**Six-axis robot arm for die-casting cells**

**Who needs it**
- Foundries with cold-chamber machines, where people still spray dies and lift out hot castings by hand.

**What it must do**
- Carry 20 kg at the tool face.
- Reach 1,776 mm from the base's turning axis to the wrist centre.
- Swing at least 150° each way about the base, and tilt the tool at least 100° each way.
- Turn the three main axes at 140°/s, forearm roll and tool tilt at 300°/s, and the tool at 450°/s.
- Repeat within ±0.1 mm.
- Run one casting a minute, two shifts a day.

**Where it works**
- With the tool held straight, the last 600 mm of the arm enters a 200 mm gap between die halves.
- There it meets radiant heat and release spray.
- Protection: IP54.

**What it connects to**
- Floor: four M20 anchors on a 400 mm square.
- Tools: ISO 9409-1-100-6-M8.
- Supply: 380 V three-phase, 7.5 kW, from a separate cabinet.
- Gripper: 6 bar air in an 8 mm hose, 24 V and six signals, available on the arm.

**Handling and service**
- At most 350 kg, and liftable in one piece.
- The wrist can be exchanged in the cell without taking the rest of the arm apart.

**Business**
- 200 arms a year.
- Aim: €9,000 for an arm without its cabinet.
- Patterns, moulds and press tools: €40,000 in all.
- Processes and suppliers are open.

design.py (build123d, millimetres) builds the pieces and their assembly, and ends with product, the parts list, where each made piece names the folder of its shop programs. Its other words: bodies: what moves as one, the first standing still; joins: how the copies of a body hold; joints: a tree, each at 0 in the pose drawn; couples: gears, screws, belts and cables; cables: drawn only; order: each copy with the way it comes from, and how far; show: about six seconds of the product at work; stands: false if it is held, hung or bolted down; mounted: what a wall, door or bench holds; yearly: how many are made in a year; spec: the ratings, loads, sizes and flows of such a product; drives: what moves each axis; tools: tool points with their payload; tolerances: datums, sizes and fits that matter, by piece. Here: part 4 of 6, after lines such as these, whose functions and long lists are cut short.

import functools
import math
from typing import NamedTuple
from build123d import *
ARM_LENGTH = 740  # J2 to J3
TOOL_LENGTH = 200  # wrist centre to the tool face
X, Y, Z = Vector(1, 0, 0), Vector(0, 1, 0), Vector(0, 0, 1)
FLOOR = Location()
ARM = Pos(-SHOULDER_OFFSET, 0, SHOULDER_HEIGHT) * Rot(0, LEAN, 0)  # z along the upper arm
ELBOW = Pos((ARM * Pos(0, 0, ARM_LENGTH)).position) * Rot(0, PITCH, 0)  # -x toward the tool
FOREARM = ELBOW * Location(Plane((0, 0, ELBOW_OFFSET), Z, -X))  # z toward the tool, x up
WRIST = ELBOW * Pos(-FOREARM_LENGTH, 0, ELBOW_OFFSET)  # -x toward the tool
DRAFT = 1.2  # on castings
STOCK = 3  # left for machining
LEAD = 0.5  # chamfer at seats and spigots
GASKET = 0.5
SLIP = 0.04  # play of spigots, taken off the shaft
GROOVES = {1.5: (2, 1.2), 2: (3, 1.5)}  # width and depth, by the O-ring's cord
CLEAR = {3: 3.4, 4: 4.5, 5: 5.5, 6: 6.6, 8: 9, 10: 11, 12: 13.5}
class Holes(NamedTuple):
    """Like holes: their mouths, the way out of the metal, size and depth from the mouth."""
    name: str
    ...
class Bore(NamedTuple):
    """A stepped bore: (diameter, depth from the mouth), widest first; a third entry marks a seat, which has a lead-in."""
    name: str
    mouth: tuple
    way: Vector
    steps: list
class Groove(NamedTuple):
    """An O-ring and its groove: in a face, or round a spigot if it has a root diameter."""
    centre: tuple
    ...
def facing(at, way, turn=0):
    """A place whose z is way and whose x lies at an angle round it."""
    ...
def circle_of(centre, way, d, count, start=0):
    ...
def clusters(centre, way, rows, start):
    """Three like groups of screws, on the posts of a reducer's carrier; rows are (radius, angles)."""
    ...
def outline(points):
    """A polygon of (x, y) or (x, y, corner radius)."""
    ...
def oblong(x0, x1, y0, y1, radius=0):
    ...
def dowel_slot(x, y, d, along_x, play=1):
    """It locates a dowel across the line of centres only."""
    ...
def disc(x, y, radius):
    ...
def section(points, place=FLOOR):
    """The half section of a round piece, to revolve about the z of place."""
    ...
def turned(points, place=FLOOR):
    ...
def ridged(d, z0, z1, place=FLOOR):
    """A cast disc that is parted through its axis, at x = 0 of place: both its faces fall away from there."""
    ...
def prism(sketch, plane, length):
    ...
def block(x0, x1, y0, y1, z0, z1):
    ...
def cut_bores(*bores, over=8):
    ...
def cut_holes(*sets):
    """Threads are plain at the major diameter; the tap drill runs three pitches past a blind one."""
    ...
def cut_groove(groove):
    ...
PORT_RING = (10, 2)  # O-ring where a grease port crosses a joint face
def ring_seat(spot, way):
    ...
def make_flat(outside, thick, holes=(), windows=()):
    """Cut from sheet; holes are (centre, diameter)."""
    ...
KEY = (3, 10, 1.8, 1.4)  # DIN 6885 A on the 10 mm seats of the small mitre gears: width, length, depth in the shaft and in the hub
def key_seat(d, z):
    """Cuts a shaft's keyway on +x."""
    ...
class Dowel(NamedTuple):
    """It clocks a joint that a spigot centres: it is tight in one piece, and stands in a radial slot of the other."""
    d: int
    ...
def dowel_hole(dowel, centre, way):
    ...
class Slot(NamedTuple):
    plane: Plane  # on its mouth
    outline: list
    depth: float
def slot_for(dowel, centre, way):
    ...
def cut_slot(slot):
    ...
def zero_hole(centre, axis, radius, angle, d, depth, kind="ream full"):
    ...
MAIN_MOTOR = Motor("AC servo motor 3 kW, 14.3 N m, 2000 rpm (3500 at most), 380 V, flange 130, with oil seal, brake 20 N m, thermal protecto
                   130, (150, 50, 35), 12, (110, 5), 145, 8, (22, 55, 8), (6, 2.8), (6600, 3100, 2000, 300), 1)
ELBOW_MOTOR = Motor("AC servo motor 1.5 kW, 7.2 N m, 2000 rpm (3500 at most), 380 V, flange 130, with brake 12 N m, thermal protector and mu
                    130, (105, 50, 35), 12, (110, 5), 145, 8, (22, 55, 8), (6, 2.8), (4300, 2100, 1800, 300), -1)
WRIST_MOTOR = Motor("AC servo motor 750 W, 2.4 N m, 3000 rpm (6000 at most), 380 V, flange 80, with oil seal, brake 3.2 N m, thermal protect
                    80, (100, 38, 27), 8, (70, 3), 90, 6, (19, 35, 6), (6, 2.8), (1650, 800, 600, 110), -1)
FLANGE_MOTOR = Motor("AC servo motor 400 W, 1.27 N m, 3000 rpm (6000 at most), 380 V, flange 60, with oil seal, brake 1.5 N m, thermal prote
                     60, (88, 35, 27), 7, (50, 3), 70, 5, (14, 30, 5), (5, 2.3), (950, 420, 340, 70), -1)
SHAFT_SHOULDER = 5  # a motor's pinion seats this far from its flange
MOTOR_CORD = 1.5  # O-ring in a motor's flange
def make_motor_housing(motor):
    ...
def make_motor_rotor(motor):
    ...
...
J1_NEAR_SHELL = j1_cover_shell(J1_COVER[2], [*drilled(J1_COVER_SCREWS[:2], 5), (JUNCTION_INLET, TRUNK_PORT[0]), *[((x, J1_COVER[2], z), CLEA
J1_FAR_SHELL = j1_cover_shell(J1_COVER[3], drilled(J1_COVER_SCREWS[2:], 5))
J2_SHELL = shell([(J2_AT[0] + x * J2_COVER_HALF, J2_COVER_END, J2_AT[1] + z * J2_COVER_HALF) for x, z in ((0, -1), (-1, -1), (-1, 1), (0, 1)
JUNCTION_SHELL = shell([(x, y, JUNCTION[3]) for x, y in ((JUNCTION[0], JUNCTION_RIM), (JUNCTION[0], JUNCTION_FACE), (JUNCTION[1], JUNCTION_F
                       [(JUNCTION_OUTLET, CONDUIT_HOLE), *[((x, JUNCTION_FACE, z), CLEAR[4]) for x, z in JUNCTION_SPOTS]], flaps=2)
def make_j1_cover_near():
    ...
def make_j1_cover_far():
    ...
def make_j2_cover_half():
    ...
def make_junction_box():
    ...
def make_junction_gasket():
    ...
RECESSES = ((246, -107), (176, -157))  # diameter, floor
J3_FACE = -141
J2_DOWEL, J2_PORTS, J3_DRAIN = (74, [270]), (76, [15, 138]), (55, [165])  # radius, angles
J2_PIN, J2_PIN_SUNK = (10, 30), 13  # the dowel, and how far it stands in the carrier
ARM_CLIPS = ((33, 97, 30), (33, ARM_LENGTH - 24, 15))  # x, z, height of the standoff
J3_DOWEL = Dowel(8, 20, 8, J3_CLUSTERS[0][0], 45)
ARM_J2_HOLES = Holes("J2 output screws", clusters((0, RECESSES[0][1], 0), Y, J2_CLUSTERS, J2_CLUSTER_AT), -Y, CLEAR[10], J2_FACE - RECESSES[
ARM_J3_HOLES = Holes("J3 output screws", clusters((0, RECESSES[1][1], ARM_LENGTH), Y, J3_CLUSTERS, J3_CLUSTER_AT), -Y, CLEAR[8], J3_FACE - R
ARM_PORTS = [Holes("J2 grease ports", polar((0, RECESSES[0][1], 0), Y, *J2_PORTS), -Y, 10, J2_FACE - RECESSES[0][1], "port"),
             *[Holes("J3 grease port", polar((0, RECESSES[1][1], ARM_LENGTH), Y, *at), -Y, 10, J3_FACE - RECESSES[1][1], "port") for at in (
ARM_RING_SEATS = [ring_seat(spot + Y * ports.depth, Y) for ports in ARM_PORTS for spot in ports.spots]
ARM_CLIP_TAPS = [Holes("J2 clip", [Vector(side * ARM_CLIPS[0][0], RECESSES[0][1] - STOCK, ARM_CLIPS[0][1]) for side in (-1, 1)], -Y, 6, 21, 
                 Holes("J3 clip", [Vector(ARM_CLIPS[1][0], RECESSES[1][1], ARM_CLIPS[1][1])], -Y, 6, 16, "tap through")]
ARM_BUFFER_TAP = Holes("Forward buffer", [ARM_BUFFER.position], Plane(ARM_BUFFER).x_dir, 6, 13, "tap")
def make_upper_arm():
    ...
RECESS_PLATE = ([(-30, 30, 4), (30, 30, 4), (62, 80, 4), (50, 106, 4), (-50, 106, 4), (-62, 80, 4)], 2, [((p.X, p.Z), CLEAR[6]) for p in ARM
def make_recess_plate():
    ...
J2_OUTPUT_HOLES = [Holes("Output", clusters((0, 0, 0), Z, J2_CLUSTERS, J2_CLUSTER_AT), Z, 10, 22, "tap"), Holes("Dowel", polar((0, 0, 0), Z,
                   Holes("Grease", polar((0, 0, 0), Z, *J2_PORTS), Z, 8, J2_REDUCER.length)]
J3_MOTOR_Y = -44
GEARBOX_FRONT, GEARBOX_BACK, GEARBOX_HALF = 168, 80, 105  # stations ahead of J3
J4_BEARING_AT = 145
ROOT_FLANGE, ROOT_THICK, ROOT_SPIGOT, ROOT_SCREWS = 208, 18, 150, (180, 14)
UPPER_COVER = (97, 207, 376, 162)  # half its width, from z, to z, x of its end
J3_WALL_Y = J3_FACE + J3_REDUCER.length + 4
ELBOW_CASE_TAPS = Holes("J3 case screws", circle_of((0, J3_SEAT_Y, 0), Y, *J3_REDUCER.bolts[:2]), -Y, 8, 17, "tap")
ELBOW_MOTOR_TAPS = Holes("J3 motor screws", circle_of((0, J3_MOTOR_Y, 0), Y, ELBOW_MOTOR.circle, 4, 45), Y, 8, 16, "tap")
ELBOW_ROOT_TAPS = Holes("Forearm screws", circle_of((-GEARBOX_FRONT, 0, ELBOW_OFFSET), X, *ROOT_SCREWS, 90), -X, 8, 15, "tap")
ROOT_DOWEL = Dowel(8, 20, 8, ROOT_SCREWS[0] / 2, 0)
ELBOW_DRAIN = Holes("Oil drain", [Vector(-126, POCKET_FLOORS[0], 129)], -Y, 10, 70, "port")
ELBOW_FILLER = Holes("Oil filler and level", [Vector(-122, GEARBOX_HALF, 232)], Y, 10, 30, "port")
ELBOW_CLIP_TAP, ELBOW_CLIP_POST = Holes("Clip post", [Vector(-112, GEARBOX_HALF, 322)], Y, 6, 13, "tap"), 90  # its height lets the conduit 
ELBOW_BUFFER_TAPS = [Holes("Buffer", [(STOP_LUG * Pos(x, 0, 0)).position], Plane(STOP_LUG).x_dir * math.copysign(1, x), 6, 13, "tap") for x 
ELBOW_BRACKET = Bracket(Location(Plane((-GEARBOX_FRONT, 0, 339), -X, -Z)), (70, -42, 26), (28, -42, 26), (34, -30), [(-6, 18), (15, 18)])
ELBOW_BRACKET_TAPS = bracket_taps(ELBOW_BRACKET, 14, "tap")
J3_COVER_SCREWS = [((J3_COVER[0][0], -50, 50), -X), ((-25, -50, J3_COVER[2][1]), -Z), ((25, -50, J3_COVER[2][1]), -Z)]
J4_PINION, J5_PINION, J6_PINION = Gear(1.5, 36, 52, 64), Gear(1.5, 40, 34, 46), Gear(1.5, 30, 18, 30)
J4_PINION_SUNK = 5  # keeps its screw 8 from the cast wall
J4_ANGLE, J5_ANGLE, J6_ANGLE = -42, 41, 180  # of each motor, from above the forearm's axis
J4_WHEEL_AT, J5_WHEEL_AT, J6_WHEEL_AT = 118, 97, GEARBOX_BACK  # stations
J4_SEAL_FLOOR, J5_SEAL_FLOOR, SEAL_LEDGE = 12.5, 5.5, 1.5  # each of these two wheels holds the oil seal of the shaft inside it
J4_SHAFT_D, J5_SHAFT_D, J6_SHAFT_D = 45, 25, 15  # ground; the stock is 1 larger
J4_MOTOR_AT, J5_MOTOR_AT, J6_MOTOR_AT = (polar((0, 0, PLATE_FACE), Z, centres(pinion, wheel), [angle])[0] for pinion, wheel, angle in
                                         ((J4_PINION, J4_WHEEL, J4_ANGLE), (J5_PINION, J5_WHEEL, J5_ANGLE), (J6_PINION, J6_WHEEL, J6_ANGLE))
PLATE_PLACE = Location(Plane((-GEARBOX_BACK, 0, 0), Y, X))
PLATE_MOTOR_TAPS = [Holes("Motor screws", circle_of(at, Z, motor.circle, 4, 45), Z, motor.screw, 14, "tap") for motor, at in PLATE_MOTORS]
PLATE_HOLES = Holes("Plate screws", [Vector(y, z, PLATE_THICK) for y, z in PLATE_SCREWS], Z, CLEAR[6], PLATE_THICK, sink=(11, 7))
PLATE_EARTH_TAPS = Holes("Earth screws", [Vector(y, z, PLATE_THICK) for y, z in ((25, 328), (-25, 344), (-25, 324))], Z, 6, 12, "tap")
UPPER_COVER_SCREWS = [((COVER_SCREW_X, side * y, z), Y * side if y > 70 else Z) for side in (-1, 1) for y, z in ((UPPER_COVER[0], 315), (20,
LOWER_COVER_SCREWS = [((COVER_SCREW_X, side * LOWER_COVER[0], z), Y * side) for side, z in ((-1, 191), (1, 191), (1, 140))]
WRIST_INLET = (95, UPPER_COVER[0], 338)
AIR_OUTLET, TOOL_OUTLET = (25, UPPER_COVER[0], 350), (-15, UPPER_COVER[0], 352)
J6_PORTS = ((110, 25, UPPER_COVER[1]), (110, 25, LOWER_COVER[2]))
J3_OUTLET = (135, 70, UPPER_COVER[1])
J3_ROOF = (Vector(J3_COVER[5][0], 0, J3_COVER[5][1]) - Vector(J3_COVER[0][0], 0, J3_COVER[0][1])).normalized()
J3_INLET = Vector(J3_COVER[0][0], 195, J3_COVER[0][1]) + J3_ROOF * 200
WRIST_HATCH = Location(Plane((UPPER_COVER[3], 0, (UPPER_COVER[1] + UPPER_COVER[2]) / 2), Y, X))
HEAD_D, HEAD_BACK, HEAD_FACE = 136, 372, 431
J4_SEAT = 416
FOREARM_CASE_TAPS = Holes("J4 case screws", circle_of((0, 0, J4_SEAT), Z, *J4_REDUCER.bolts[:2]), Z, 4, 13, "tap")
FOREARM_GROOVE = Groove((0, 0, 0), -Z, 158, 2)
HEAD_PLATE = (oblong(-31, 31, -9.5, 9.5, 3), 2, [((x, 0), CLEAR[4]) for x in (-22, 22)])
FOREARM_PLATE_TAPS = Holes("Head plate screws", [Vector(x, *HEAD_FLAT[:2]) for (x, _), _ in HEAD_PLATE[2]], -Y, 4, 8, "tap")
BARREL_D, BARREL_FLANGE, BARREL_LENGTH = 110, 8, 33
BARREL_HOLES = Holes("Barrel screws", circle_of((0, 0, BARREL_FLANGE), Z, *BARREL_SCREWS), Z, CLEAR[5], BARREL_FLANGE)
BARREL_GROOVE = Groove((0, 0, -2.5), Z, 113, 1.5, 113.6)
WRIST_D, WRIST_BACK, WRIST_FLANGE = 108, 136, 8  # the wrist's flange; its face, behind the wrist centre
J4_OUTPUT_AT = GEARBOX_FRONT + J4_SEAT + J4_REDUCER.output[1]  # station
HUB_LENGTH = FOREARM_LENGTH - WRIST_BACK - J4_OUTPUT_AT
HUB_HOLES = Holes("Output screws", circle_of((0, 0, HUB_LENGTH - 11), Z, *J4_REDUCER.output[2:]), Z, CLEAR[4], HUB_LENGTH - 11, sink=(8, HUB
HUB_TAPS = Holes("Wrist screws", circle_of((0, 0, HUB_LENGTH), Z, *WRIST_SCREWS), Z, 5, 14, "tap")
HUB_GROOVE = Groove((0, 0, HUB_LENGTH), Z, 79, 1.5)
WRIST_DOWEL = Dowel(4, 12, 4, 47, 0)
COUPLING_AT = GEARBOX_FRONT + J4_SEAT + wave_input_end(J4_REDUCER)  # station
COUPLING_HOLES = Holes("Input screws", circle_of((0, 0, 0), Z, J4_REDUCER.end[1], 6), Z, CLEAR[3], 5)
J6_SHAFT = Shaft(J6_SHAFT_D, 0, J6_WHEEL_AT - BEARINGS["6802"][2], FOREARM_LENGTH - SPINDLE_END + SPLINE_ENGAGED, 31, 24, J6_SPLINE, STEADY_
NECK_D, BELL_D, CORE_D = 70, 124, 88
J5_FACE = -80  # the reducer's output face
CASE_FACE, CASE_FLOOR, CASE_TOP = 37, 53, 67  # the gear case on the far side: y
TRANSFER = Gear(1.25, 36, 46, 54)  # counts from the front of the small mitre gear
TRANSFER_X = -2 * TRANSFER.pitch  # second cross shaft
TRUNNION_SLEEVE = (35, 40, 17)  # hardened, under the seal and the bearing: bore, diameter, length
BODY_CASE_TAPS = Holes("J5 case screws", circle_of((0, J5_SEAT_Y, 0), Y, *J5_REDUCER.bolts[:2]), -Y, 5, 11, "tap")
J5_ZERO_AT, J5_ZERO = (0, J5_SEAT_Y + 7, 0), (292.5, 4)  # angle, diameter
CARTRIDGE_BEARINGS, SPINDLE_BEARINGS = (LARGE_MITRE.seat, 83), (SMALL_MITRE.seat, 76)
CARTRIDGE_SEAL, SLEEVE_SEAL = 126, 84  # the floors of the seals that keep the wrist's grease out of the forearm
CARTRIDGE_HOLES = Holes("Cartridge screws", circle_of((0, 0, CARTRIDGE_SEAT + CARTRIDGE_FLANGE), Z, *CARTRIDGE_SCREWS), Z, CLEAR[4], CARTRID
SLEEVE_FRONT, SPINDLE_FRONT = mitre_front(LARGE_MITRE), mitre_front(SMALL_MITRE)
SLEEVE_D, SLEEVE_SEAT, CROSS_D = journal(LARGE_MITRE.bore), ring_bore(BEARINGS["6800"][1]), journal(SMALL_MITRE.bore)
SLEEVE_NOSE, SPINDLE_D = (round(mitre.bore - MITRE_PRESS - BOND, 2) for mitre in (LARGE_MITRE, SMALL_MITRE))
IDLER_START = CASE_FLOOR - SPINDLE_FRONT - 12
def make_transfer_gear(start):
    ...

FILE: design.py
def make_transfer_pinion():
    with BuildPart() as pinion:
        add(make_transfer_gear(0))
        key_seat(SMALL_MITRE.bore, MITRE_KEY_AT - SPINDLE_FRONT)
    return pinion.part


def make_idler():
    return make_transfer_gear(IDLER_START)


# Gear case and lid have the wrist's x and z as their x and -y; the case's inner face lies on z = 0
CASE_PLACE = Location(Plane((0, CASE_FACE, 0), X, Y))
CASE_HALF, CASE_FRONT, CAVITY_HALF = 38, -123, 27
CASE_BOSS = (36, 12)
CASE_THICK, LID_THICK = CASE_TOP - CASE_FACE, 4
CASE_OUTLINE = [(CASE_FRONT, -CASE_HALF, 16), (CASE_HALF, -CASE_HALF, CASE_HALF - 1), (CASE_HALF, CASE_HALF, CASE_HALF - 1), (CASE_FRONT, CASE_HALF, 16)]
CASE_CAVITY = oblong(TRANSFER_X - CAVITY_HALF, CAVITY_HALF, -CAVITY_HALF, CAVITY_HALF, CAVITY_HALF - 1)
CASE_SCREWS = [(x, side * 32.5) for x in (-108, -84) for side in (-1, 1)]
LID_SCREWS = [(-42, -32.5), (-42, 32.5), (0, -32.5), (0, 32.5), (32.5, 0)]
CASE_LIP = 3.5  # the bearings lie this far under the cavity's floor, so that a circlip holds the idler's pair on its shoulder
CASE_DEEP, CIRCLIP_AT = CASE_FLOOR + CASE_LIP - CASE_FACE, (TRANSFER_X / 2, 0, CASE_FLOOR - CASE_FACE)
CASE_BORES = [Bore(name, (x, 0, CASE_DEEP), Z, [(seat, CASE_LIP + deep, "seat"), (relief, CASE_LIP + under)]) for name, x, seat, deep, relief, under in
              (("Trunnion bearing", 0, 52 + SLIP / 2, 7.5, 47, 9), ("Idler bearings", TRANSFER_X / 2, 22, 12, 17, 14.5), ("Cross shaft bearing", TRANSFER_X, 22, 6, 18, 21))]
CASE_INNER_BORES = [Bore("Trunnion seal", (0, 0, 0), -Z, [(52, 7, "seat")]), Bore("Cross shaft bearing", (TRANSFER_X, 0, -CASE_BOSS[1]), -Z, [(22, 7, "seat")])]
# The idler's bore goes through, so that a post backs the bearings' inner rings while the idler is pressed in. A core plug then closes it
CORE_PLUG, CORE_PLUG_SPREAD, CORE_PLUG_SEAT = (20, 1.6), 0.08, 2.2  # diameter, thickness; interference once it is flat; depth of its shoulder
CASE_PLUG_BORE = Bore("Core plug", (TRANSFER_X / 2, 0, 0), -Z, [(CORE_PLUG[0], CORE_PLUG_SEAT, "seat")])
CASE_HOLES = Holes("Case screws", [Vector(x, y, CASE_THICK) for x, y in CASE_SCREWS], Z, CLEAR[4], CASE_THICK)
CASE_TAPS = Holes("Lid screws", [Vector(x, y, CASE_THICK) for x, y in LID_SCREWS], Z, 4, 10, "tap")
CASE_GROOVE = Groove((TRANSFER_X, 0, 0), -Z, 40, 1.5)


def make_gear_case():
    d, high = CASE_BOSS
    with BuildPart() as case:
        extrude(outline(CASE_OUTLINE), CASE_THICK, dir=Z)
        add(turned([(0, 0), (d - SLIP, 0), (d - SLIP, -high, LEAD), (0, -high)], Pos(TRANSFER_X, 0, 0)))
        add(prism(outline(CASE_CAVITY), Plane.XY.offset(CASE_DEEP), CASE_THICK), mode=Mode.SUBTRACT)
        cut_bores(*CASE_BORES, *CASE_INNER_BORES, CASE_PLUG_BORE, over=1)
        add(turned(oblong(0, CIRCLIP_GROOVE[0], 0, CIRCLIP_GROOVE[1]), Pos(CIRCLIP_AT)), mode=Mode.SUBTRACT)
        cut_groove(CASE_GROOVE)
        cut_holes(CASE_HOLES, CASE_TAPS)
    return case.part


def make_core_plug():
    """A domed disc, drawn as it sits: pressed flat, which spreads it in its seat."""
    with BuildPart() as plug:
        extrude(disc(0, 0, (CORE_PLUG[0] + CORE_PLUG_SPREAD) / 2), CORE_PLUG[1])
    return plug.part


LID_HOLES = [(spot, CLEAR[4]) for spot in CASE_SCREWS + LID_SCREWS]
CASE_LID, LID_GASKET = (CASE_OUTLINE, LID_THICK, LID_HOLES), (CASE_OUTLINE, GASKET, LID_HOLES, [CASE_CAVITY])


def make_gear_case_lid():
    return make_flat(*CASE_LID)


def make_lid_gasket():
    return make_flat(*LID_GASKET)


CHEEK_D, CHEEK_FACE, CHEEK_INNER = 162, -72, -40
CHEEK_FRONT, CHEEK_HALF = -138, 44
TILT_D, TILT_BACK, J6_SEAT = 122, -65, -160
RIM_SCREWS = (148, 12, 15)
J6_RING_SCREWS = (112, 4, 45)
TILT_CHEEK_BORE = Bore("J5 cover", (0, CHEEK_FACE, 0), -Y, [(134, 3.5, "seat"), (BELL_D + 4, CHEEK_INNER - CHEEK_FACE + 3)])
TILT_J6_BORE = Bore("J6 reducer", (J6_SEAT, 0, 0), -X, [(J6_REDUCER.body[0], 27, "seat"), (48, TILT_BACK - 7 - J6_SEAT)])
TILT_CASE_BORE = Bore("Gear case", (TRANSFER_X, CASE_FACE, 0), Y, [(CASE_BOSS[0], CASE_FACE - 8, "seat")])
CASE_FLOAT = 0.3  # that bore is drawn out toward J5, so that the trunnion alone places the gear case along the hand
TILT_CASE_SLOT = Slot(Plane(facing(TILT_CASE_BORE.mouth, Y)), dowel_slot(0, 0, CASE_BOSS[0], True, CASE_FLOAT), TILT_CASE_BORE.steps[0][1])
TILT_RIM_TAPS = Holes("J5 cover screws", circle_of((0, CHEEK_FACE, 0), Y, *RIM_SCREWS), -Y, 5, 15, "tap")
TILT_J6_TAPS = Holes("J6 case screws", circle_of((J6_SEAT, 0, 0), X, *J6_REDUCER.bolts[:2]), -X, 3, 10, "tap")
TILT_RING_TAPS = Holes("Seal ring screws", circle_of((J6_SEAT, 0, 0), X, *J6_RING_SCREWS), -X, 5, 12, "tap")
TILT_CASE_TAPS = Holes("Gear case screws", [Vector(x, CASE_FACE, -y) for x, y in CASE_SCREWS], Y, 4, 13, "tap")
TILT_GROOVE = Groove((J6_SEAT, 0, 0), -X, 99, 1.5)
TILT_DRAIN = Holes("Grease drain", [Vector(-122, 0, TILT_D / 2)], Z, 10, 39, "port")
RIM_DOWEL, J5_DOWEL = Dowel(4, 12, 4, RIM_SCREWS[0] / 2, 180), Dowel(6, 16, 6, 35, 75)
TILT_PIN = dowel_hole(RIM_DOWEL, (0, CHEEK_FACE, 0), -Y)
TILT_ZERO = zero_hole(J5_ZERO_AT, Y, CHEEK_D / 2, *J5_ZERO, (CHEEK_D - BELL_D) / 2, "ream through")


def cheek_outline():
    r = CHEEK_D / 2
    corner = Vector(CHEEK_FRONT, CHEEK_HALF)
    touch = corner.normalized().rotate(Axis.Z, -math.degrees(math.acos(r / corner.length))) * r
    with BuildSketch() as sketch:
        with BuildLine():
            ThreePointArc((touch.X, touch.Y), (r, 0), (touch.X, -touch.Y))
            Polyline((touch.X, -touch.Y), (CHEEK_FRONT, -CHEEK_HALF), (CHEEK_FRONT - 1, 0), (CHEEK_FRONT, CHEEK_HALF), (touch.X, touch.Y))
        make_face()
    return sketch.sketch


@functools.cache
def tilt_casting():
    """Parted at z = 0: the cheek thins toward its top and bottom, and its front edge is bevelled."""
    r, flat = CHEEK_D / 2 + 1, outline(oblong(CASE_FRONT, -50, CASE_FACE + STOCK + 1, 70))
    plan = outline([(CHEEK_FRONT - 6, CHEEK_INNER), (CHEEK_FRONT - 2, CHEEK_FACE + 20, 12), (CHEEK_FRONT + 22, CHEEK_FACE - 4, 12), (r + 5, CHEEK_FACE - 4), (r + 5, CHEEK_INNER)])
    with BuildPart() as housing:
        extrude(plan, r, taper=DRAFT)
        extrude(-plan.face(), r, taper=DRAFT)
        add(prism(cheek_outline(), Plane.XZ, 90), mode=Mode.INTERSECT)
        with BuildPart():  # the barrel
            add(turned([(0, TILT_BACK + 1), (73.6, TILT_BACK + 1), (TILT_D, TILT_BACK - 21, 3), (TILT_D, J6_SEAT - 6), (0, J6_SEAT - 6)], facing((0, 0, 0), X)))
            add(ridged(TILT_D + 2, J6_SEAT - 3.5, TILT_BACK, facing((0, 0, 0), X)), mode=Mode.INTERSECT)
        for face in (flat.face(), -flat.face()):
            extrude(face, 70, taper=-DRAFT, mode=Mode.SUBTRACT)
    return housing.part


def tilt_room():
    bore = J6_REDUCER.body[0] - 5
    return turned([(0, J6_SEAT - 40), (bore, J6_SEAT - 40), (bore, J6_SEAT + 25, 2), (43, J6_SEAT + 25), (43, TILT_BACK - 9, 2), (0, TILT_BACK - 9)], facing((0, 0, 0), X))


def make_tilt_housing():
    with BuildPart() as housing:
        add(tilt_casting())
        add(tilt_room(), mode=Mode.SUBTRACT)
        split(bisect_by=Plane.YZ.offset(J6_SEAT))
        split(bisect_by=Plane.XZ.offset(-CHEEK_FACE), keep=Keep.BOTTOM)
        add(block(CASE_FRONT - 2, -50, CASE_FACE, 70, -70, 70), mode=Mode.SUBTRACT)
        cut_bores(TILT_CHEEK_BORE, TILT_J6_BORE, TILT_CASE_BORE, over=2)
        cut_slot(TILT_CASE_SLOT)
        cut_groove(TILT_GROOVE)
        cut_holes(TILT_RIM_TAPS, TILT_J6_TAPS, TILT_RING_TAPS, TILT_CASE_TAPS, TILT_DRAIN, TILT_PIN, TILT_ZERO)
    return housing.part


COVER_D, COVER_RIM, COVER_HIGH = 134, 7, 20
COVER_FLOOR = CHEEK_FACE - J5_FACE
J5_CLUSTERS, J5_CLUSTER_AT = [(35, (-21, 0, 21))], 15
J5_COVER = [(0, COVER_FLOOR), (J5_REDUCER.carrier, COVER_FLOOR), (J5_REDUCER.carrier, 4, LEAD), (126, 4), (126, -3, LEAD), (134 - SLIP, -3, LEAD), (134 - SLIP, 0), (CHEEK_D, 0, LEAD),
            (CHEEK_D, COVER_RIM, 1), (COVER_D, COVER_RIM), (COVER_D, COVER_HIGH, 2), (0, COVER_HIGH)]
COVER_RIM_HOLES = Holes("Rim screws", circle_of((0, 0, COVER_RIM), Z, *RIM_SCREWS), Z, CLEAR[5], COVER_RIM)
COVER_OUTPUT_HOLES = Holes("Output screws", clusters((0, 0, COVER_HIGH), Z, J5_CLUSTERS, J5_CLUSTER_AT), Z, CLEAR[6], COVER_HIGH - COVER_FLOOR, sink=(11, 5))
COVER_PLUG = Holes("Grease port", [Vector(0, 0, COVER_HIGH)], Z, 10, COVER_HIGH - COVER_FLOOR, "port")
COVER_RING_SEAT = ring_seat((0, 0, COVER_FLOOR), -Z)
J5_OUTPUT_HOLES = [Holes("Output", clusters((0, 0, 0), Z, J5_CLUSTERS, J5_CLUSTER_AT), Z, 6, 12, "tap"), dowel_hole(J5_DOWEL, (0, 0, 0), Z)]
COVER_SLOTS = [slot_for(RIM_DOWEL, (0, 0, 0), -Z), slot_for(J5_DOWEL, (0, 0, COVER_FLOOR), -Z)]


def make_j5_cover():
    with BuildPart() as cover:
        revolve(section(J5_COVER), Axis.Z)
        cut_bores(COVER_RING_SEAT, over=1)
        for slot in COVER_SLOTS:
            cut_slot(slot)
        cut_holes(COVER_RIM_HOLES, COVER_OUTPUT_HOLES, COVER_PLUG)
    return cover.part


STUB_AT = J6_SEAT - wave_input_end(J6_REDUCER)  # x of the reducer's input end
STUB_SHOULDER = TRANSFER_X - SMALL_MITRE.seat - STUB_AT
STUB = [(0, 0), (J6_REDUCER.end[0], 0), (J6_REDUCER.end[0], -3, LEAD), (39, -3, LEAD), (39, 4, LEAD), (16, 4), (16, STUB_SHOULDER), (CROSS_D, STUB_SHOULDER),
        (CROSS_D, STUB_SHOULDER + SMALL_MITRE.seat - SPINDLE_FRONT, LEAD), (0, STUB_SHOULDER + SMALL_MITRE.seat - SPINDLE_FRONT)]
STUB_KEY_AT, STUB_TURN = STUB_SHOULDER + SMALL_MITRE.seat - MITRE_KEY_AT, 180 / SMALL_MITRE.gear.teeth
STUB_HOLES = Holes("Input screws", circle_of((0, 0, 4), Z, J6_REDUCER.end[1], 6, STUB_TURN), Z, CLEAR[3], 4)


def make_j6_input_stub():
    with BuildPart() as stub:
        revolve(section(STUB), Axis.Z)
        cut_holes(STUB_HOLES)
        key_seat(SMALL_MITRE.bore, STUB_KEY_AT)
    return stub.part


RING_LENGTH, RING_SEAT = 24, 8
SEAL_RING = [(J6_REDUCER.flange[0], 0, LEAD), (TILT_D, 0, LEAD), (TILT_D, RING_LENGTH, LEAD), (100, RING_LENGTH, LEAD), (100, RING_LENGTH - 10), (J6_REDUCER.flange[0], RING_LENGTH - 10)]
RING_HOLES = Holes("Ring screws", circle_of((0, 0, RING_LENGTH), Z, *J6_RING_SCREWS), Z, CLEAR[5], RING_LENGTH)
RING_POCKET = 9.4  # open to the outside
J6_ZERO = (60, 4, 4)  # angle, diameter, depth
RING_ZERO = zero_hole((0, 0, RING_LENGTH / 2), Z, TILT_D / 2, *J6_ZERO)


def make_j6_seal_ring():
    with BuildPart() as ring:
        revolve(section(SEAL_RING), Axis.Z)
        with BuildSketch(Plane.XY.offset(RING_SEAT)):
            with PolarLocations(J6_RING_SCREWS[0] / 2 + 5, *J6_RING_SCREWS[1:]):
                SlotCenterToCenter(10, RING_POCKET)
        extrude(amount=RING_LENGTH, mode=Mode.SUBTRACT)
        cut_holes(RING_HOLES, RING_ZERO)
    return ring.part


# The tool face is ISO 9409-1-100-6-M8: 125 h8, six M8 on 100, a pin hole 8 H7 and a recess 63 H7
FLANGE_D, FLANGE_DISC, FLANGE_CIRCLE, FLANGE_RECESS = 125, 14, 100, (63, 6)
FLANGE_HIGH = TOOL_LENGTH + J6_SEAT - J6_REDUCER.output[1]
TOOL_FLANGE = [(0, 1.5), (30, 1.5), (30, 0), (J6_REDUCER.output[0], 0), (J6_REDUCER.output[0], -WAVE_PILOT, LEAD), (75.5, -WAVE_PILOT), (75.5, -7), (80, -7, 1), (80, FLANGE_HIGH - FLANGE_DISC),
               (FLANGE_D, FLANGE_HIGH - FLANGE_DISC, LEAD), (FLANGE_D, FLANGE_HIGH, 1), (FLANGE_RECESS[0], FLANGE_HIGH, LEAD), (FLANGE_RECESS[0], FLANGE_HIGH - FLANGE_RECESS[1]), (0, FLANGE_HIGH - FLANGE_RECESS[1])]
FLANGE_HOLES = Holes("Output screws", circle_of((0, 0, FLANGE_HIGH - FLANGE_RECESS[1]), Z, *J6_REDUCER.output[2:]), Z, CLEAR[4], FLANGE_HIGH - FLANGE_RECESS[1], sink=(8, 5))
FLANGE_TAPS = Holes("Tool screws", circle_of((0, 0, FLANGE_HIGH), Z, FLANGE_CIRCLE, 6, 30), Z, 8, FLANGE_DISC, "tap through")
FLANGE_PIN = Holes("Tool pin", [Vector(FLANGE_CIRCLE / 2, 0, FLANGE_HIGH)], Z, 8, FLANGE_DISC, "ream through")
FLANGE_ZERO = zero_hole((0, 0, FLANGE_HIGH - FLANGE_DISC / 2), Z, FLANGE_D / 2, *J6_ZERO)


def make_tool_flange():
    with BuildPart() as flange:
        revolve(section(TOOL_FLANGE), Axis.Z)
        cut_holes(FLANGE_HOLES, FLANGE_TAPS, FLANGE_PIN, FLANGE_ZERO)
    return flange.part


# ---------------------------------------------------------------- where the units lie
J1_UNIT = facing((0, 0, J1_FACE), -Z)
J2_CASE, J2_OUTPUT = facing((J2_AT[0], J2_FACE, J2_AT[1]), -Y), ARM * facing((0, J2_FACE, 0), -Y)
J3_CASE, J3_OUTPUT = ELBOW * facing((0, J3_FACE, 0), -Y), ARM * facing((0, J3_FACE, ARM_LENGTH), -Y)
J5_UNIT = WRIST * facing((0, J5_FACE, 0), -Y)
J6_UNIT = WRIST * facing((J6_SEAT, 0, 0), -X)


def station(distance, turn=0):
    """A place on the forearm's axis, ahead of J3."""
    return FOREARM * Pos(0, 0, distance) * Rot(0, 0, turn)


def along(place, distance):
    return place * Pos(0, 0, distance)


def flipped(place):
    return place * Rot(180, 0, 0)


def half_pitch(gear):
    return 180 / gear.teeth


ROOT, J4_UNIT = station(GEARBOX_FRONT), station(GEARBOX_FRONT + J4_SEAT)
BARREL_PLACE, HUB_PLACE, COUPLING_PLACE = station(GEARBOX_FRONT + HEAD_FACE), station(J4_OUTPUT_AT), station(COUPLING_AT)
MOTOR_PLATE = ELBOW * PLATE_PLACE
J1_MOTOR = facing(J1_MOTOR_AT, -Z, -90)
J2_MOTOR = facing((J2_AT[0], J2_MOTOR_Y, J2_AT[1]), -Y)
J3_MOTOR = ELBOW * facing((0, J3_MOTOR_Y, 0), -Y, 180)
J4_MOTOR, J5_MOTOR, J6_MOTOR = FOREARM * Pos(J4_MOTOR_AT), FOREARM * Pos(J5_MOTOR_AT), FOREARM * facing(J6_MOTOR_AT, Z, 90)
J4_ROTOR, J5_ROTOR, J6_ROTOR = (FOREARM * facing(at, Z, angle + 180 + half_pitch(gear)) for at, angle, gear in
                                ((J4_MOTOR_AT, J4_ANGLE, J4_PINION), (J5_MOTOR_AT, J5_ANGLE, J5_PINION), (J6_MOTOR_AT, J6_ANGLE, J6_PINION)))
CENTRE_PLACE = Pos(0, 0, J1_INPUT_TOP)
POST_PLACE, TUBE_PLACE = Pos(POST_X, 0, POST_FOOT), Pos(0, 0, NECK_ROOF - TUBE_COLLAR)
BOX_TURN = Pos(0, 0, BOX_MIDDLE) * Rot(180, 0, 0) * Pos(0, 0, -BOX_MIDDLE)
HATCHES = [ELBOW * WRIST_HATCH, BOX_TURN * BOX_HATCH]
HATCH_LIDS = [along(hatch, FOAM - FOAM_SQUEEZE) for hatch in HATCHES]
GLAND_PLACE = FRAME_PLACE * Pos(0, GLAND_Z, FRAME_THICK)
GUIDE_PLACE = facing((0, 0, J1_MOTOR_Z), Z, GUIDE_ANGLE)
POST_GRUB_PLACE = facing(BASE_POST_TAP.spots[0] - POST_GRUB_WAY * SLIP / 2, POST_GRUB_WAY)
CLAMP_PLACE = Pos(0, CLAMP_Y, PAD_TOP)
NECK_AXIS = WRIST * facing((0, 0, 0), X)
CROSS_AXES = [WRIST * facing((x, 0, 0), Y, turn) for x, turn in ((0, 0), (TRANSFER_X / 2, half_pitch(TRANSFER)), (TRANSFER_X, 0))]
GEAR_CASE = WRIST * CASE_PLACE
COVER_PLACE = WRIST * facing((0, CHEEK_FACE, 0), -Y)
STUB_PLACE = WRIST * facing((STUB_AT, 0, 0), X, STUB_TURN)
FLANGE_PLACE = along(J6_UNIT, J6_REDUCER.output[1])
BOARD_PLACE = FRAME_PLACE * Pos(0, BOARD_Z, FRAME_THICK + BOARD_POST[1])

J2_COVER_PLACES = [Pos(J2_AT[0], 0, J2_AT[1]) * Rot(0, turn, 0) * Pos(-J2_AT[0], 0, -J2_AT[1]) * J2_SHELL.place for turn in (0, 180)]
LARGE_MITRES = [WRIST * facing((0, 0, 0), X, -90), WRIST * facing((0, 0, 0), -Y, half_pitch(LARGE_MITRE.gear))]
SMALL_MITRES = [WRIST * facing((x, 0, 0), way, turn) for x, way, turn in
                ((0, X, half_pitch(SMALL_MITRE.gear)), (0, Y, 0), (TRANSFER_X, Y, 0), (TRANSFER_X, -X, STUB_TURN))]
MITRE_GRUBS = [place * facing((seat / 2 + LARGE_MITRE.grub[1], 0, LARGE_MITRE.grub[2]), X) for place, seat in zip(LARGE_MITRES, (SLEEVE_NOSE, LARGE_MITRE.bore))]
MITRE_KEYS = [place * facing((SMALL_MITRE.bore / 2 - KEY[2], 0, MITRE_KEY_AT), X) for place in SMALL_MITRES]


def seats(frame, *sets, proud=0):
    """Places on the mouths of holes, at the floor of their counterbores or `proud` above them."""
    return [frame * facing(spot + holes.way * (proud - (holes.sink[1] if holes.sink else 0)), holes.way) for holes in sets for spot in holes.spots]


def on_cover(frame, screws):
    return [frame * facing(point, way) for point, way in screws]


def flange_of(unit):
    return unit.flange[2] - unit.flange[1]


PINION_WASHER = (8.4, 28, 4), (6.4, 25, 4), (5.3, 20, 3)  # J1, J4 and J5, J6
PINION_ENDS = [along(rotor, SHAFT_SHOULDER + end) for rotor, end in ((J1_MOTOR, J1_PINION.z1), (J4_ROTOR, J4_PINION.z1 - J4_PINION_SUNK), (J5_ROTOR, J5_PINION.z1), (J6_ROTOR, J6_PINION.z1))]
DRAW_SEATS = [along(case, INPUT_TOP - DRAW_SEAT[1]) for case in (J2_CASE, J3_CASE)]
BUFFERS = seats(ARM, ARM_BUFFER_TAP) + seats(FLOOR, TURRET_BUFFER_TAP) + seats(ELBOW, *ELBOW_BUFFER_TAPS)
CLIP_POSTS, FAR_POST = seats(ARM, *ARM_CLIP_TAPS), seats(ELBOW, ELBOW_CLIP_TAP)[0] * Rot(0, 0, -90)
POST_TOPS = [*[along(post, ARM_CLIPS[0][2] + RECESS_PLATE[1]) for post in CLIP_POSTS[:2]], along(CLIP_POSTS[2], ARM_CLIPS[1][2])]
CLIP_FEET = [CLAMP_PLACE * Pos(*CLAMP_CLIP, BRACKET_SHEET) * Rot(0, 0, 107), REAR_BRACKET.place * facing((*REAR_BRACKET.clip, 0), -Z, 180),
             *POST_TOPS[1:], ELBOW * ELBOW_BRACKET.place * facing((*ELBOW_BRACKET.clip, BRACKET_SHEET), Z, 180), along(FAR_POST, ELBOW_CLIP_POST)]
CLIPS = [foot * Pos(-CLIP_SCREW, 0, 0) for foot in CLIP_FEET]
PLATE_CLIPS, POST_CLIPS = ([CLIP_FEET[k] for k in picks] for picks in ((0, 1, 4), (2, 3, 5)))
CLIP_NUTS = [along(flipped(foot), BRACKET_SHEET) for foot in PLATE_CLIPS]
JUNCTION_POSTS = [facing((x, J1_COVER[2], z), -Y) for x, z in JUNCTION_SPOTS]
TRUNK_PLACE, CONDUIT_GLANDS = facing(JUNCTION_INLET, -Y), [facing(JUNCTION_OUTLET, X), ELBOW * facing(WRIST_INLET, Y)]
CONDUIT_NUTS = [along(flipped(place), SHEET) for place in CONDUIT_GLANDS]
LEAD_PORTS = [ELBOW * facing(at, way) for at, way in ((J6_PORTS[0], -Z), (J3_OUTLET, -Z), (J6_PORTS[1], Z), (J3_INLET, J3_ROOF.cross(Y)))]
PLUGS = [*seats(FLOOR, TURRET_PLUG, DRUM_DRAIN), *seats(ARM, *ARM_PORTS), *seats(ELBOW, ELBOW_DRAIN, ELBOW_FILLER), *seats(COVER_PLACE, COVER_PLUG), *seats(WRIST, TILT_DRAIN),
         *seats(FLOOR, BASE_DRAIN)]
EARTH_TAPS = [place * Rot(0, 0, turn) for place, turn in
              zip([*seats(FRAME_PLACE, FRAME_EARTH_TAPS), *seats(FLOOR, TURRET_EARTH_TAPS), *seats(MOTOR_PLATE, PLATE_EARTH_TAPS)], (90, -90, -90, -90, -90, -90, 0, 180, 180))]
# Each box and lid round a 380 V terminal or plug has a stud, welded on and masked before the powder, and an earth lead of its own
LID_STUD, JUNCTION_STUDS = 35, (100, 445)  # under a lid's middle; x, z
EARTH_STUDS = [  # each with the piece that carries it
    ("Connector box half", facing((465, SHEET - BOX_HALF, 75), Y, 180)),
    ("Battery lid", flipped(HATCH_LIDS[1] * Pos(0, LID_STUD))),
    ("J1 cover near half", facing((J1_COVER[1] - SHEET, 65, 460), -X)),
    ("J1 cover near half", facing((JUNCTION_STUDS[0], J1_COVER[2], JUNCTION_STUDS[1]), -Y, 270)),
    ("Junction box", facing((JUNCTION_STUDS[0], JUNCTION_FACE + SHEET, JUNCTION_STUDS[1]), Y, 270)),
    ("Wrist motor cover near half", ELBOW * facing((60, SHEET - UPPER_COVER[0], 355), Y)),
    ("Hatch lid", flipped(HATCH_LIDS[0] * Rot(0, 0, 180) * Pos(0, LID_STUD))),
]
STUD_PLACES = [place for _, place in EARTH_STUDS]
EARTHS = EARTH_TAPS + [along(place, EARTH_STUD[1]) for place in STUD_PLACES]
PANEL_PLACES = [facing((BOX_BACK, -BOX_VENT[1], 2 * BOX_MIDDLE - BOX_VENT[2]), X), ELBOW * facing(AIR_OUTLET, Y), ELBOW * facing(TOOL_OUTLET, Y), facing(BOX_VENT, X)]  # air in and out, tool socket, vent
PANEL_NUTS = [along(flipped(place), SHEET) for place in PANEL_PLACES]
HATCH_NUTS = [along(flipped(hatch * Pos(*spot)), SHEET) for hatch in HATCHES for spot in HATCH_SCREWS]
BOX_WASHERS, BOX_WASHER = on_cover(FLOOR, BOX_SCREWS), (5.3, 10, 1)
FLANGE_SEAL = (4.5, 7, 1)  # under the heads of the tool flange's screws


class Screws(NamedTuple):
    """Cap screws are 12.9; those that bear on aluminium or run in it get the torque of 8.8."""
    d: int
    length: int
    places: list
    standard: str = "ISO4762"


SCREWS = {
    "J1 output screw": Screws(12, 45, seats(J1_UNIT, J1_OUTPUT_THREADS, proud=J1_FACE - NECK_ROOF)),
    "J1 case screw": Screws(10, 35, seats(FLOOR, DRUM_TAPS, proud=flange_of(J1_REDUCER))),
    "Drum bolt": Screws(12, 130, seats(FLOOR, TURRET_DRUM_TAPS, TURRET_BLIND_TAP, proud=DRUM_TOP - DRUM_FOOT)),
    "Centre gear screw, thread lock": Screws(5, 25, seats(CENTRE_PLACE, CENTRE_HOLES)),
    "J1 motor screw": Screws(8, 25, seats(FLOOR, TURRET_MOTOR_TAPS, proud=MAIN_MOTOR.flange)),
    "J1 pinion screw, thread lock": Screws(8, 20, [along(PINION_ENDS[0], PINION_WASHER[0][2])]),
    "Cable tube screw": Screws(5, 16, seats(TUBE_PLACE, TUBE_HOLES)),
    "Cable guide screw, thread lock": Screws(6, 20, seats(FLOOR, TURRET_GUIDE_TAPS, proud=2 * GUIDE_THICK + GUIDE_BUSH[2])),
    "Stop block screw": Screws(10, 80, seats(STOP_PLACE, STOP_HOLES)),
    "J2 case screw": Screws(10, 35, seats(FLOOR, TURRET_CASE_TAPS, proud=flange_of(J2_REDUCER))),
    "J2 output screw": Screws(10, 40, seats(ARM, ARM_J2_HOLES)),
    "J2 motor screw": Screws(8, 25, seats(FLOOR, TURRET_J2_TAPS, proud=MAIN_MOTOR.flange)),
    "J2 draw bolt, thread lock": Screws(DRAW_BOLT, 50, [along(DRAW_SEATS[0], DRAW_SEAL[2])]),
    "J3 draw bolt, thread lock": Screws(DRAW_BOLT, 35, [along(DRAW_SEATS[1], DRAW_SEAL[2])]),
    "J3 case screw": Screws(8, 30, seats(ELBOW, ELBOW_CASE_TAPS, proud=flange_of(J3_REDUCER))),
    "J3 output screw": Screws(8, 30, seats(ARM, ARM_J3_HOLES)),
    "J3 motor screw": Screws(8, 25, seats(ELBOW, ELBOW_MOTOR_TAPS, proud=ELBOW_MOTOR.flange)),
    "Forearm screw": Screws(8, 30, seats(ELBOW, ELBOW_ROOT_TAPS, proud=ROOT_THICK)),
    "Motor plate screw": Screws(6, 25, seats(MOTOR_PLATE, PLATE_HOLES)),
    "Wrist motor screw": Screws(6, 20, seats(MOTOR_PLATE, *PLATE_MOTOR_TAPS[:2], proud=WRIST_MOTOR.flange)),
    "J6 motor screw": Screws(5, 16, seats(MOTOR_PLATE, PLATE_MOTOR_TAPS[2], proud=FLANGE_MOTOR.flange)),
    "J4 pinion screw, thread lock": Screws(6, 45, [along(PINION_ENDS[1], PINION_WASHER[1][2])]),
    "J5 pinion screw, thread lock": Screws(6, 35, [along(PINION_ENDS[2], PINION_WASHER[1][2])]),
    "J6 pinion screw, thread lock": Screws(5, 16, [along(PINION_ENDS[3], PINION_WASHER[2][2])]),
    "J4 case screw": Screws(4, 20, seats(ROOT, FOREARM_CASE_TAPS, proud=J4_REDUCER.flange[1])),
    "J4 input screw, thread lock": Screws(3, 10, seats(J4_UNIT, wave_input_threads(J4_REDUCER), proud=COUPLING_HOLES.depth)),
    "J4 output screw": Screws(4, 16, seats(HUB_PLACE, HUB_HOLES)),
    "Barrel screw": Screws(5, 20, seats(BARREL_PLACE, BARREL_HOLES)),
    "Wrist screw": Screws(5, 20, seats(HUB_PLACE, HUB_TAPS, proud=WRIST_FLANGE)),
    "Cartridge screw": Screws(4, 12, seats(NECK_AXIS, CARTRIDGE_HOLES)),
    "J5 case screw": Screws(5, 20, seats(WRIST, BODY_CASE_TAPS, proud=flange_of(J5_REDUCER))),
    "J5 output screw": Screws(6, 16, seats(COVER_PLACE, COVER_OUTPUT_HOLES)),
    "J5 rim screw": Screws(5, 20, seats(COVER_PLACE, COVER_RIM_HOLES)),
    "Gear case screw": Screws(4, 45, seats(GEAR_CASE, CASE_HOLES, proud=GASKET + LID_THICK)),
    "Lid screw": Screws(4, 12, seats(GEAR_CASE, CASE_TAPS, proud=GASKET + LID_THICK)),
    "J6 case screw": Screws(3, 16, seats(WRIST, TILT_J6_TAPS, proud=J6_REDUCER.flange[1])),
    "J6 input screw, thread lock": Screws(3, 8, seats(STUB_PLACE, STUB_HOLES)),
    "Seal ring screw": Screws(5, 16, seats(WRIST, TILT_RING_TAPS, proud=RING_SEAT)),
    "Tool flange screw": Screws(4, 16, seats(FLANGE_PLACE, FLANGE_HOLES, proud=FLANGE_SEAL[2])),
    "Frame screw": Screws(6, 20, seats(FRAME_PLACE, FRAME_HOLES)),
    "Board screw": Screws(3, 8, seats(FRAME_PLACE, FRAME_BOARD_TAPS, proud=BOARD_POST[1] + BOARD_THICK)),
    "Socket screw": Screws(4, 10, [p for socket in SOCKET_PLACES for p in seats(socket, SOCKET_THREADS, proud=SHEET)]),
    "Buffer screw, thread lock": Screws(6, 16, [along(buffer, BUFFER[2]) for buffer in BUFFERS]),
    "Clamp plate screw": Screws(6, 16, seats(FLOOR, TURRET_PAD_TAPS, proud=BRACKET_SHEET)),
    "Rear bracket screw, thread lock": Screws(6, 16, seats(FLOOR, TURRET_BRACKET_TAPS, proud=BRACKET_SHEET)),
    "Elbow bracket screw, thread lock": Screws(6, 16, seats(ELBOW, ELBOW_BRACKET_TAPS, proud=BRACKET_SHEET)),
    "Clip bolt": Screws(6, 16, [along(foot, CLIP_SEAT) for foot in PLATE_CLIPS]),
    "Clip screw, thread lock": Screws(6, 10, [along(foot, CLIP_SEAT) for foot in POST_CLIPS]),
    "Earth screw": Screws(6, 12, [along(place, LUG_PALM + LUG_WASHER[2]) for place in EARTH_TAPS]),
    "Hatch screw": Screws(4, 10, [lid * Pos(*spot, HATCH_LID[1]) for lid in HATCH_LIDS for spot in HATCH_SCREWS], "ISO7380"),
    "Gland screw": Screws(5, 25, seats(GLAND_PLACE, GLAND_HOLES)),
    "Recess plate screw, thread lock": Screws(6, 10, POST_TOPS[:1]),
    "Head plate screw": Screws(4, 8, seats(ROOT, FOREARM_PLATE_TAPS, proud=HEAD_PLATE[1]), "ISO7380"),
    "Junction post screw": Screws(4, 10, [along(flipped(post), SHEET) for post in JUNCTION_POSTS]),
    "Junction box screw": Screws(4, 10, [along(post, JUNCTION_POST[1] + SHEET) for post in JUNCTION_POSTS], "ISO7380"),
    "Connector box screw": Screws(5, 12, [along(place, BOX_WASHER[2]) for place in BOX_WASHERS], "ISO7380"),
    "Turret cover screw": Screws(5, 10, on_cover(FLOOR, J1_COVER_SCREWS + J2_COVER_SCREWS), "ISO7380"),
    "J3 cover screw": Screws(5, 10, on_cover(ELBOW, J3_COVER_SCREWS), "ISO7380"),
    "Wrist cover screw": Screws(4, 10, on_cover(ELBOW, UPPER_COVER_SCREWS + LOWER_COVER_SCREWS), "ISO7380"),
}

BEARING_PLACES = {  # all are open, and run in the oil or grease of their gears
    "6809": [station(J4_BEARING_AT)],
    "6814": [along(CENTRE_PLACE, CENTRE_SHOULDER)],
    "6802": [station(J6_SHAFT.start)],
    "6805": [*[along(NECK_AXIS, z) for z in CARTRIDGE_BEARINGS], station(J4_WHEEL_AT)],
    "6800": [along(NECK_AXIS, z) for z in SPINDLE_BEARINGS],
    "6808": [along(CROSS_AXES[0], CASE_FLOOR - 7)],
    "6900": [along(axis, y) for axis, first in zip(CROSS_AXES, (SMALL_MITRE.seat, CASE_FLOOR - 12, SMALL_MITRE.seat)) for y in (first, CASE_FLOOR - 6)],
}
SEALS = {  # shaft, bore, width; places
    "Cable tube seal": ((TUBE_D, 80, 8), [facing((0, 0, TUBE_SEAL_Z), -Z)]),
    "Input seal": ((40, 62, 7), [facing((J2_AT[0], 11, J2_AT[1]), -Y), ELBOW * facing((0, J3_WALL_Y + 7, 0), -Y)]),
    "Gearbox seal": ((J4_SHAFT_D, 62, 7), [flipped(station(GEARBOX_FRONT - 5))]),
    "J5 shaft seal": ((J5_SHAFT_D, 35, 5), [flipped(station(J4_WHEEL_AT + J4_SEAL_FLOOR))]),
    "J6 shaft seal": ((J6_SHAFT_D, 24, 5), [flipped(station(J5_WHEEL_AT + J5_SEAL_FLOOR))]),
    "Sleeve seal": ((32, 42, 7), [flipped(along(NECK_AXIS, CARTRIDGE_SEAL + 7))]),
    "Spindle seal": ((12, 22, 7), [flipped(along(NECK_AXIS, SLEEVE_SEAL + 7))]),
    "Output seal": ((80, 100, 10), [flipped(along(BARREL_PLACE, BARREL_LENGTH)), flipped(along(J6_UNIT, RING_LENGTH))]),
    "Trunnion seal": ((TRUNNION_SLEEVE[1], 52, 7), [along(CROSS_AXES[0], CASE_FACE)]),
}


def in_groove(frame, groove):
    sunk = 0 if groove.root else GROOVES[groove.cord][1] / 2
    return (groove.bore, groove.cord), [along(frame * facing(groove.centre, groove.way), -sunk)]

O_RINGS = {  # bore, cord; places
    **{f"{name} O-ring": ((unit.body - 1.6 * REDUCER_CORD, REDUCER_CORD), [along(place, -unit.ring_at)]) for name, unit, place in
       (("J1", J1_REDUCER, J1_UNIT), ("J2", J2_REDUCER, J2_CASE), ("J3", J3_REDUCER, J3_CASE), ("J5", J5_REDUCER, J5_UNIT))},
    **{f"{name} motor O-ring": ((motor.pilot[0] + 3, MOTOR_CORD), [along(place, -0.4 * MOTOR_CORD) for place in places]) for name, motor, places in
       (("J1", MAIN_MOTOR, [J1_MOTOR]), ("Wrist", WRIST_MOTOR, [J4_MOTOR, J5_MOTOR]), ("J6", FLANGE_MOTOR, [J6_MOTOR]))},
    **{f"{name} O-ring": in_groove(frame, groove) for name, frame, groove in
       (("Base", FLOOR, BASE_GROOVE), ("Tube", TUBE_PLACE, TUBE_GROOVE), ("Drum", FLOOR, DRUM_GROOVE), ("Forearm", ROOT, FOREARM_GROOVE), ("Barrel", BARREL_PLACE, BARREL_GROOVE),
        ("Hub", HUB_PLACE, HUB_GROOVE), ("Gear case", GEAR_CASE, CASE_GROOVE), ("Tilt", WRIST, TILT_GROOVE))},
    "Port O-ring": (PORT_RING, [along(frame * facing(seat.mouth, seat.way), -seat.steps[0][1] / 2) for frame, seat in [*[(ARM, seat) for seat in ARM_RING_SEATS], (COVER_PLACE, COVER_RING_SEAT), (FLOOR, BASE_RING_SEAT)]]),
}
DOWELS = {  # each with the middle of the face that holds it
    "J1 dowel": (J1_DOWEL, J1_UNIT), "Drum dowel": (DRUM_DOWEL, Pos(0, 0, DRUM_TOP)), "J3 dowel": (J3_DOWEL, J3_OUTPUT), "Forearm dowel": (ROOT_DOWEL, ROOT),
    "Wrist dowel": (WRIST_DOWEL, along(HUB_PLACE, HUB_LENGTH)), "J5 dowel": (J5_DOWEL, J5_UNIT), "Rim dowel": (RIM_DOWEL, COVER_PLACE),
}


def each(places, piece):
    return [place * piece for place in places]


def screws(name):
    d, length, places, standard = SCREWS[name]
    return each(places, make_screw(standard, d, length))


def rings(number, outer, balls=False):
    return each(BEARING_PLACES[number], make_bearing_ring(number, outer, balls))


def seals(name):
    return each(SEALS[name][1], make_shaft_seal(*SEALS[name][0]))


def dowel_pin(name):
    dowel, face = DOWELS[name]
    return face * Rot(0, 0, dowel.angle) * Pos(dowel.radius, 0, dowel.proud - dowel.length) * make_dowel(dowel.d, dowel.length)


def o_rings(name):
    return each(O_RINGS[name][1], make_o_ring(*O_RINGS[name][0]))


if __name__ == "__main__":
    assembly = Compound(children=[
        FLOOR * make_base(),  # Base-1
        TUBE_PLACE * make_cable_tube(),  # Cable tube-1
        TUBE_PLACE * make_tube_liner(),  # Tube liner-1
        FRAME_PLACE * make_connector_frame(),  # Connector frame-1
        along(FRAME_PLACE, FRAME_RIM) * make_box_gasket(),  # Box gasket-1
        GLAND_PLACE * make_split_gland(),  # Split gland-1
        BOX_SHELL.place * make_connector_box_half(),  # Connector box half-1
        BOX_TURN * BOX_HATCH_SHELL.place * make_connector_box_hatch_half(),  # Connector box hatch half-1
        HATCH_LIDS[1] * make_hatch_lid(),  # Battery lid-1
        *each(BOX_WASHERS, make_ring(*BOX_WASHER)),  # Sealing washer
        SOCKET_PLACES[0] * make_socket(),  # Power socket-1
        SOCKET_PLACES[1] * make_socket(),  # Signal socket-1
        BOARD_PLACE * make_battery_board(),  # Battery board-1
        *each(seats(FRAME_PLACE, FRAME_BOARD_TAPS), make_standoff(*BOARD_POST)),  # Board standoff
        POST_PLACE * make_stop_post(),  # Stop post-1
        POST_GRUB_PLACE * make_set_screw(*POST_GRUB),  # Stop post screw, thread lock-1
        along(POST_PLACE, POST_NECK) * make_ring(*POST_BUFFER),  # Stop post buffer-1

        J1_UNIT * make_cycloid_case(J1_REDUCER),  # J1 reducer case-1
        J1_UNIT * make_cycloid_carrier(J1_REDUCER, J1_OUTPUT_HOLES, J1_INPUT_BORE),  # J1 reducer carrier-1
        J1_UNIT * make_j1_reducer_input(),  # J1 reducer input-1
        FLOOR * make_drum(),  # Drum-1
        CENTRE_PLACE * make_centre_gear(),  # Centre gear-1
        along(J1_MOTOR, SHAFT_SHOULDER) * make_j1_pinion(),  # J1 pinion-1
        PINION_ENDS[0] * make_ring(*PINION_WASHER[0]),  # J1 pinion washer-1
        FLOOR * make_turret(),  # Turret-1
        STOP_PLACE * make_stop_block(),  # Stop block-1
        *each([J1_MOTOR, J2_MOTOR], make_motor_housing(MAIN_MOTOR)),  # Main motor stator
        *each([J1_MOTOR, J2_MOTOR], make_motor_rotor(MAIN_MOTOR)),  # Main motor rotor
        *each([J1_MOTOR, J2_MOTOR], make_motor_brake(MAIN_MOTOR)),  # Main motor brake
        *each([J1_MOTOR, J2_MOTOR], make_motor_encoder(MAIN_MOTOR)),  # Main motor encoder
        J1_NEAR_SHELL.place * make_j1_cover_near(),  # J1 cover near half-1
        J1_FAR_SHELL.place * make_j1_cover_far(),  # J1 cover far half-1
        *each(J2_COVER_PLACES, make_j2_cover_half()),  # J2 cover half
        JUNCTION_SHELL.place * make_junction_box(),  # Junction box-1
        facing((0, J1_COVER[2], 0), -Y) * make_junction_gasket(),  # Junction gasket-1
        *each(JUNCTION_POSTS, make_standoff(*JUNCTION_POST)),  # Junction post
        *each([GUIDE_PLACE, flipped(along(GUIDE_PLACE, 2 * GUIDE_THICK))], make_cable_guide()),  # Cable guide
        *each(seats(FLOOR, TURRET_GUIDE_TAPS), make_guide_bush()),  # Guide bush
        CLAMP_PLACE * make_clamp_plate(),  # Clamp plate-1
        REAR_BRACKET.place * make_rear_bracket(),  # Rear bracket-1

        J2_CASE * make_cycloid_case(J2_REDUCER),  # J2 reducer case-1
        J2_OUTPUT * make_cycloid_carrier(J2_REDUCER, J2_OUTPUT_HOLES, 0),  # J2 reducer carrier-1
        J2_CASE * make_cycloid_input(J2_REDUCER, J2_MOTOR_Y - J2_FACE),  # J2 reducer input-1
        ARM * make_upper_arm(),  # Upper arm-1
        ARM * facing((0, J2_FACE + J2_PIN_SUNK, -J2_DOWEL[0]), -Y) * make_dowel(*J2_PIN),  # J2 dowel-1
        *each(CLIP_POSTS[:2], make_standoff(6, ARM_CLIPS[0][2], 10, 10)),  # Long clip post
        ARM * facing((0, RECESSES[0][1] - ARM_CLIPS[0][2], 0), -Y) * make_recess_plate(),  # Recess plate-1
        CLIP_POSTS[2] * make_standoff(6, ARM_CLIPS[1][2], 10, 10),  # Short clip post-1
        FAR_POST * make_standoff(6, ELBOW_CLIP_POST, 10, 10),  # Far clip post-1
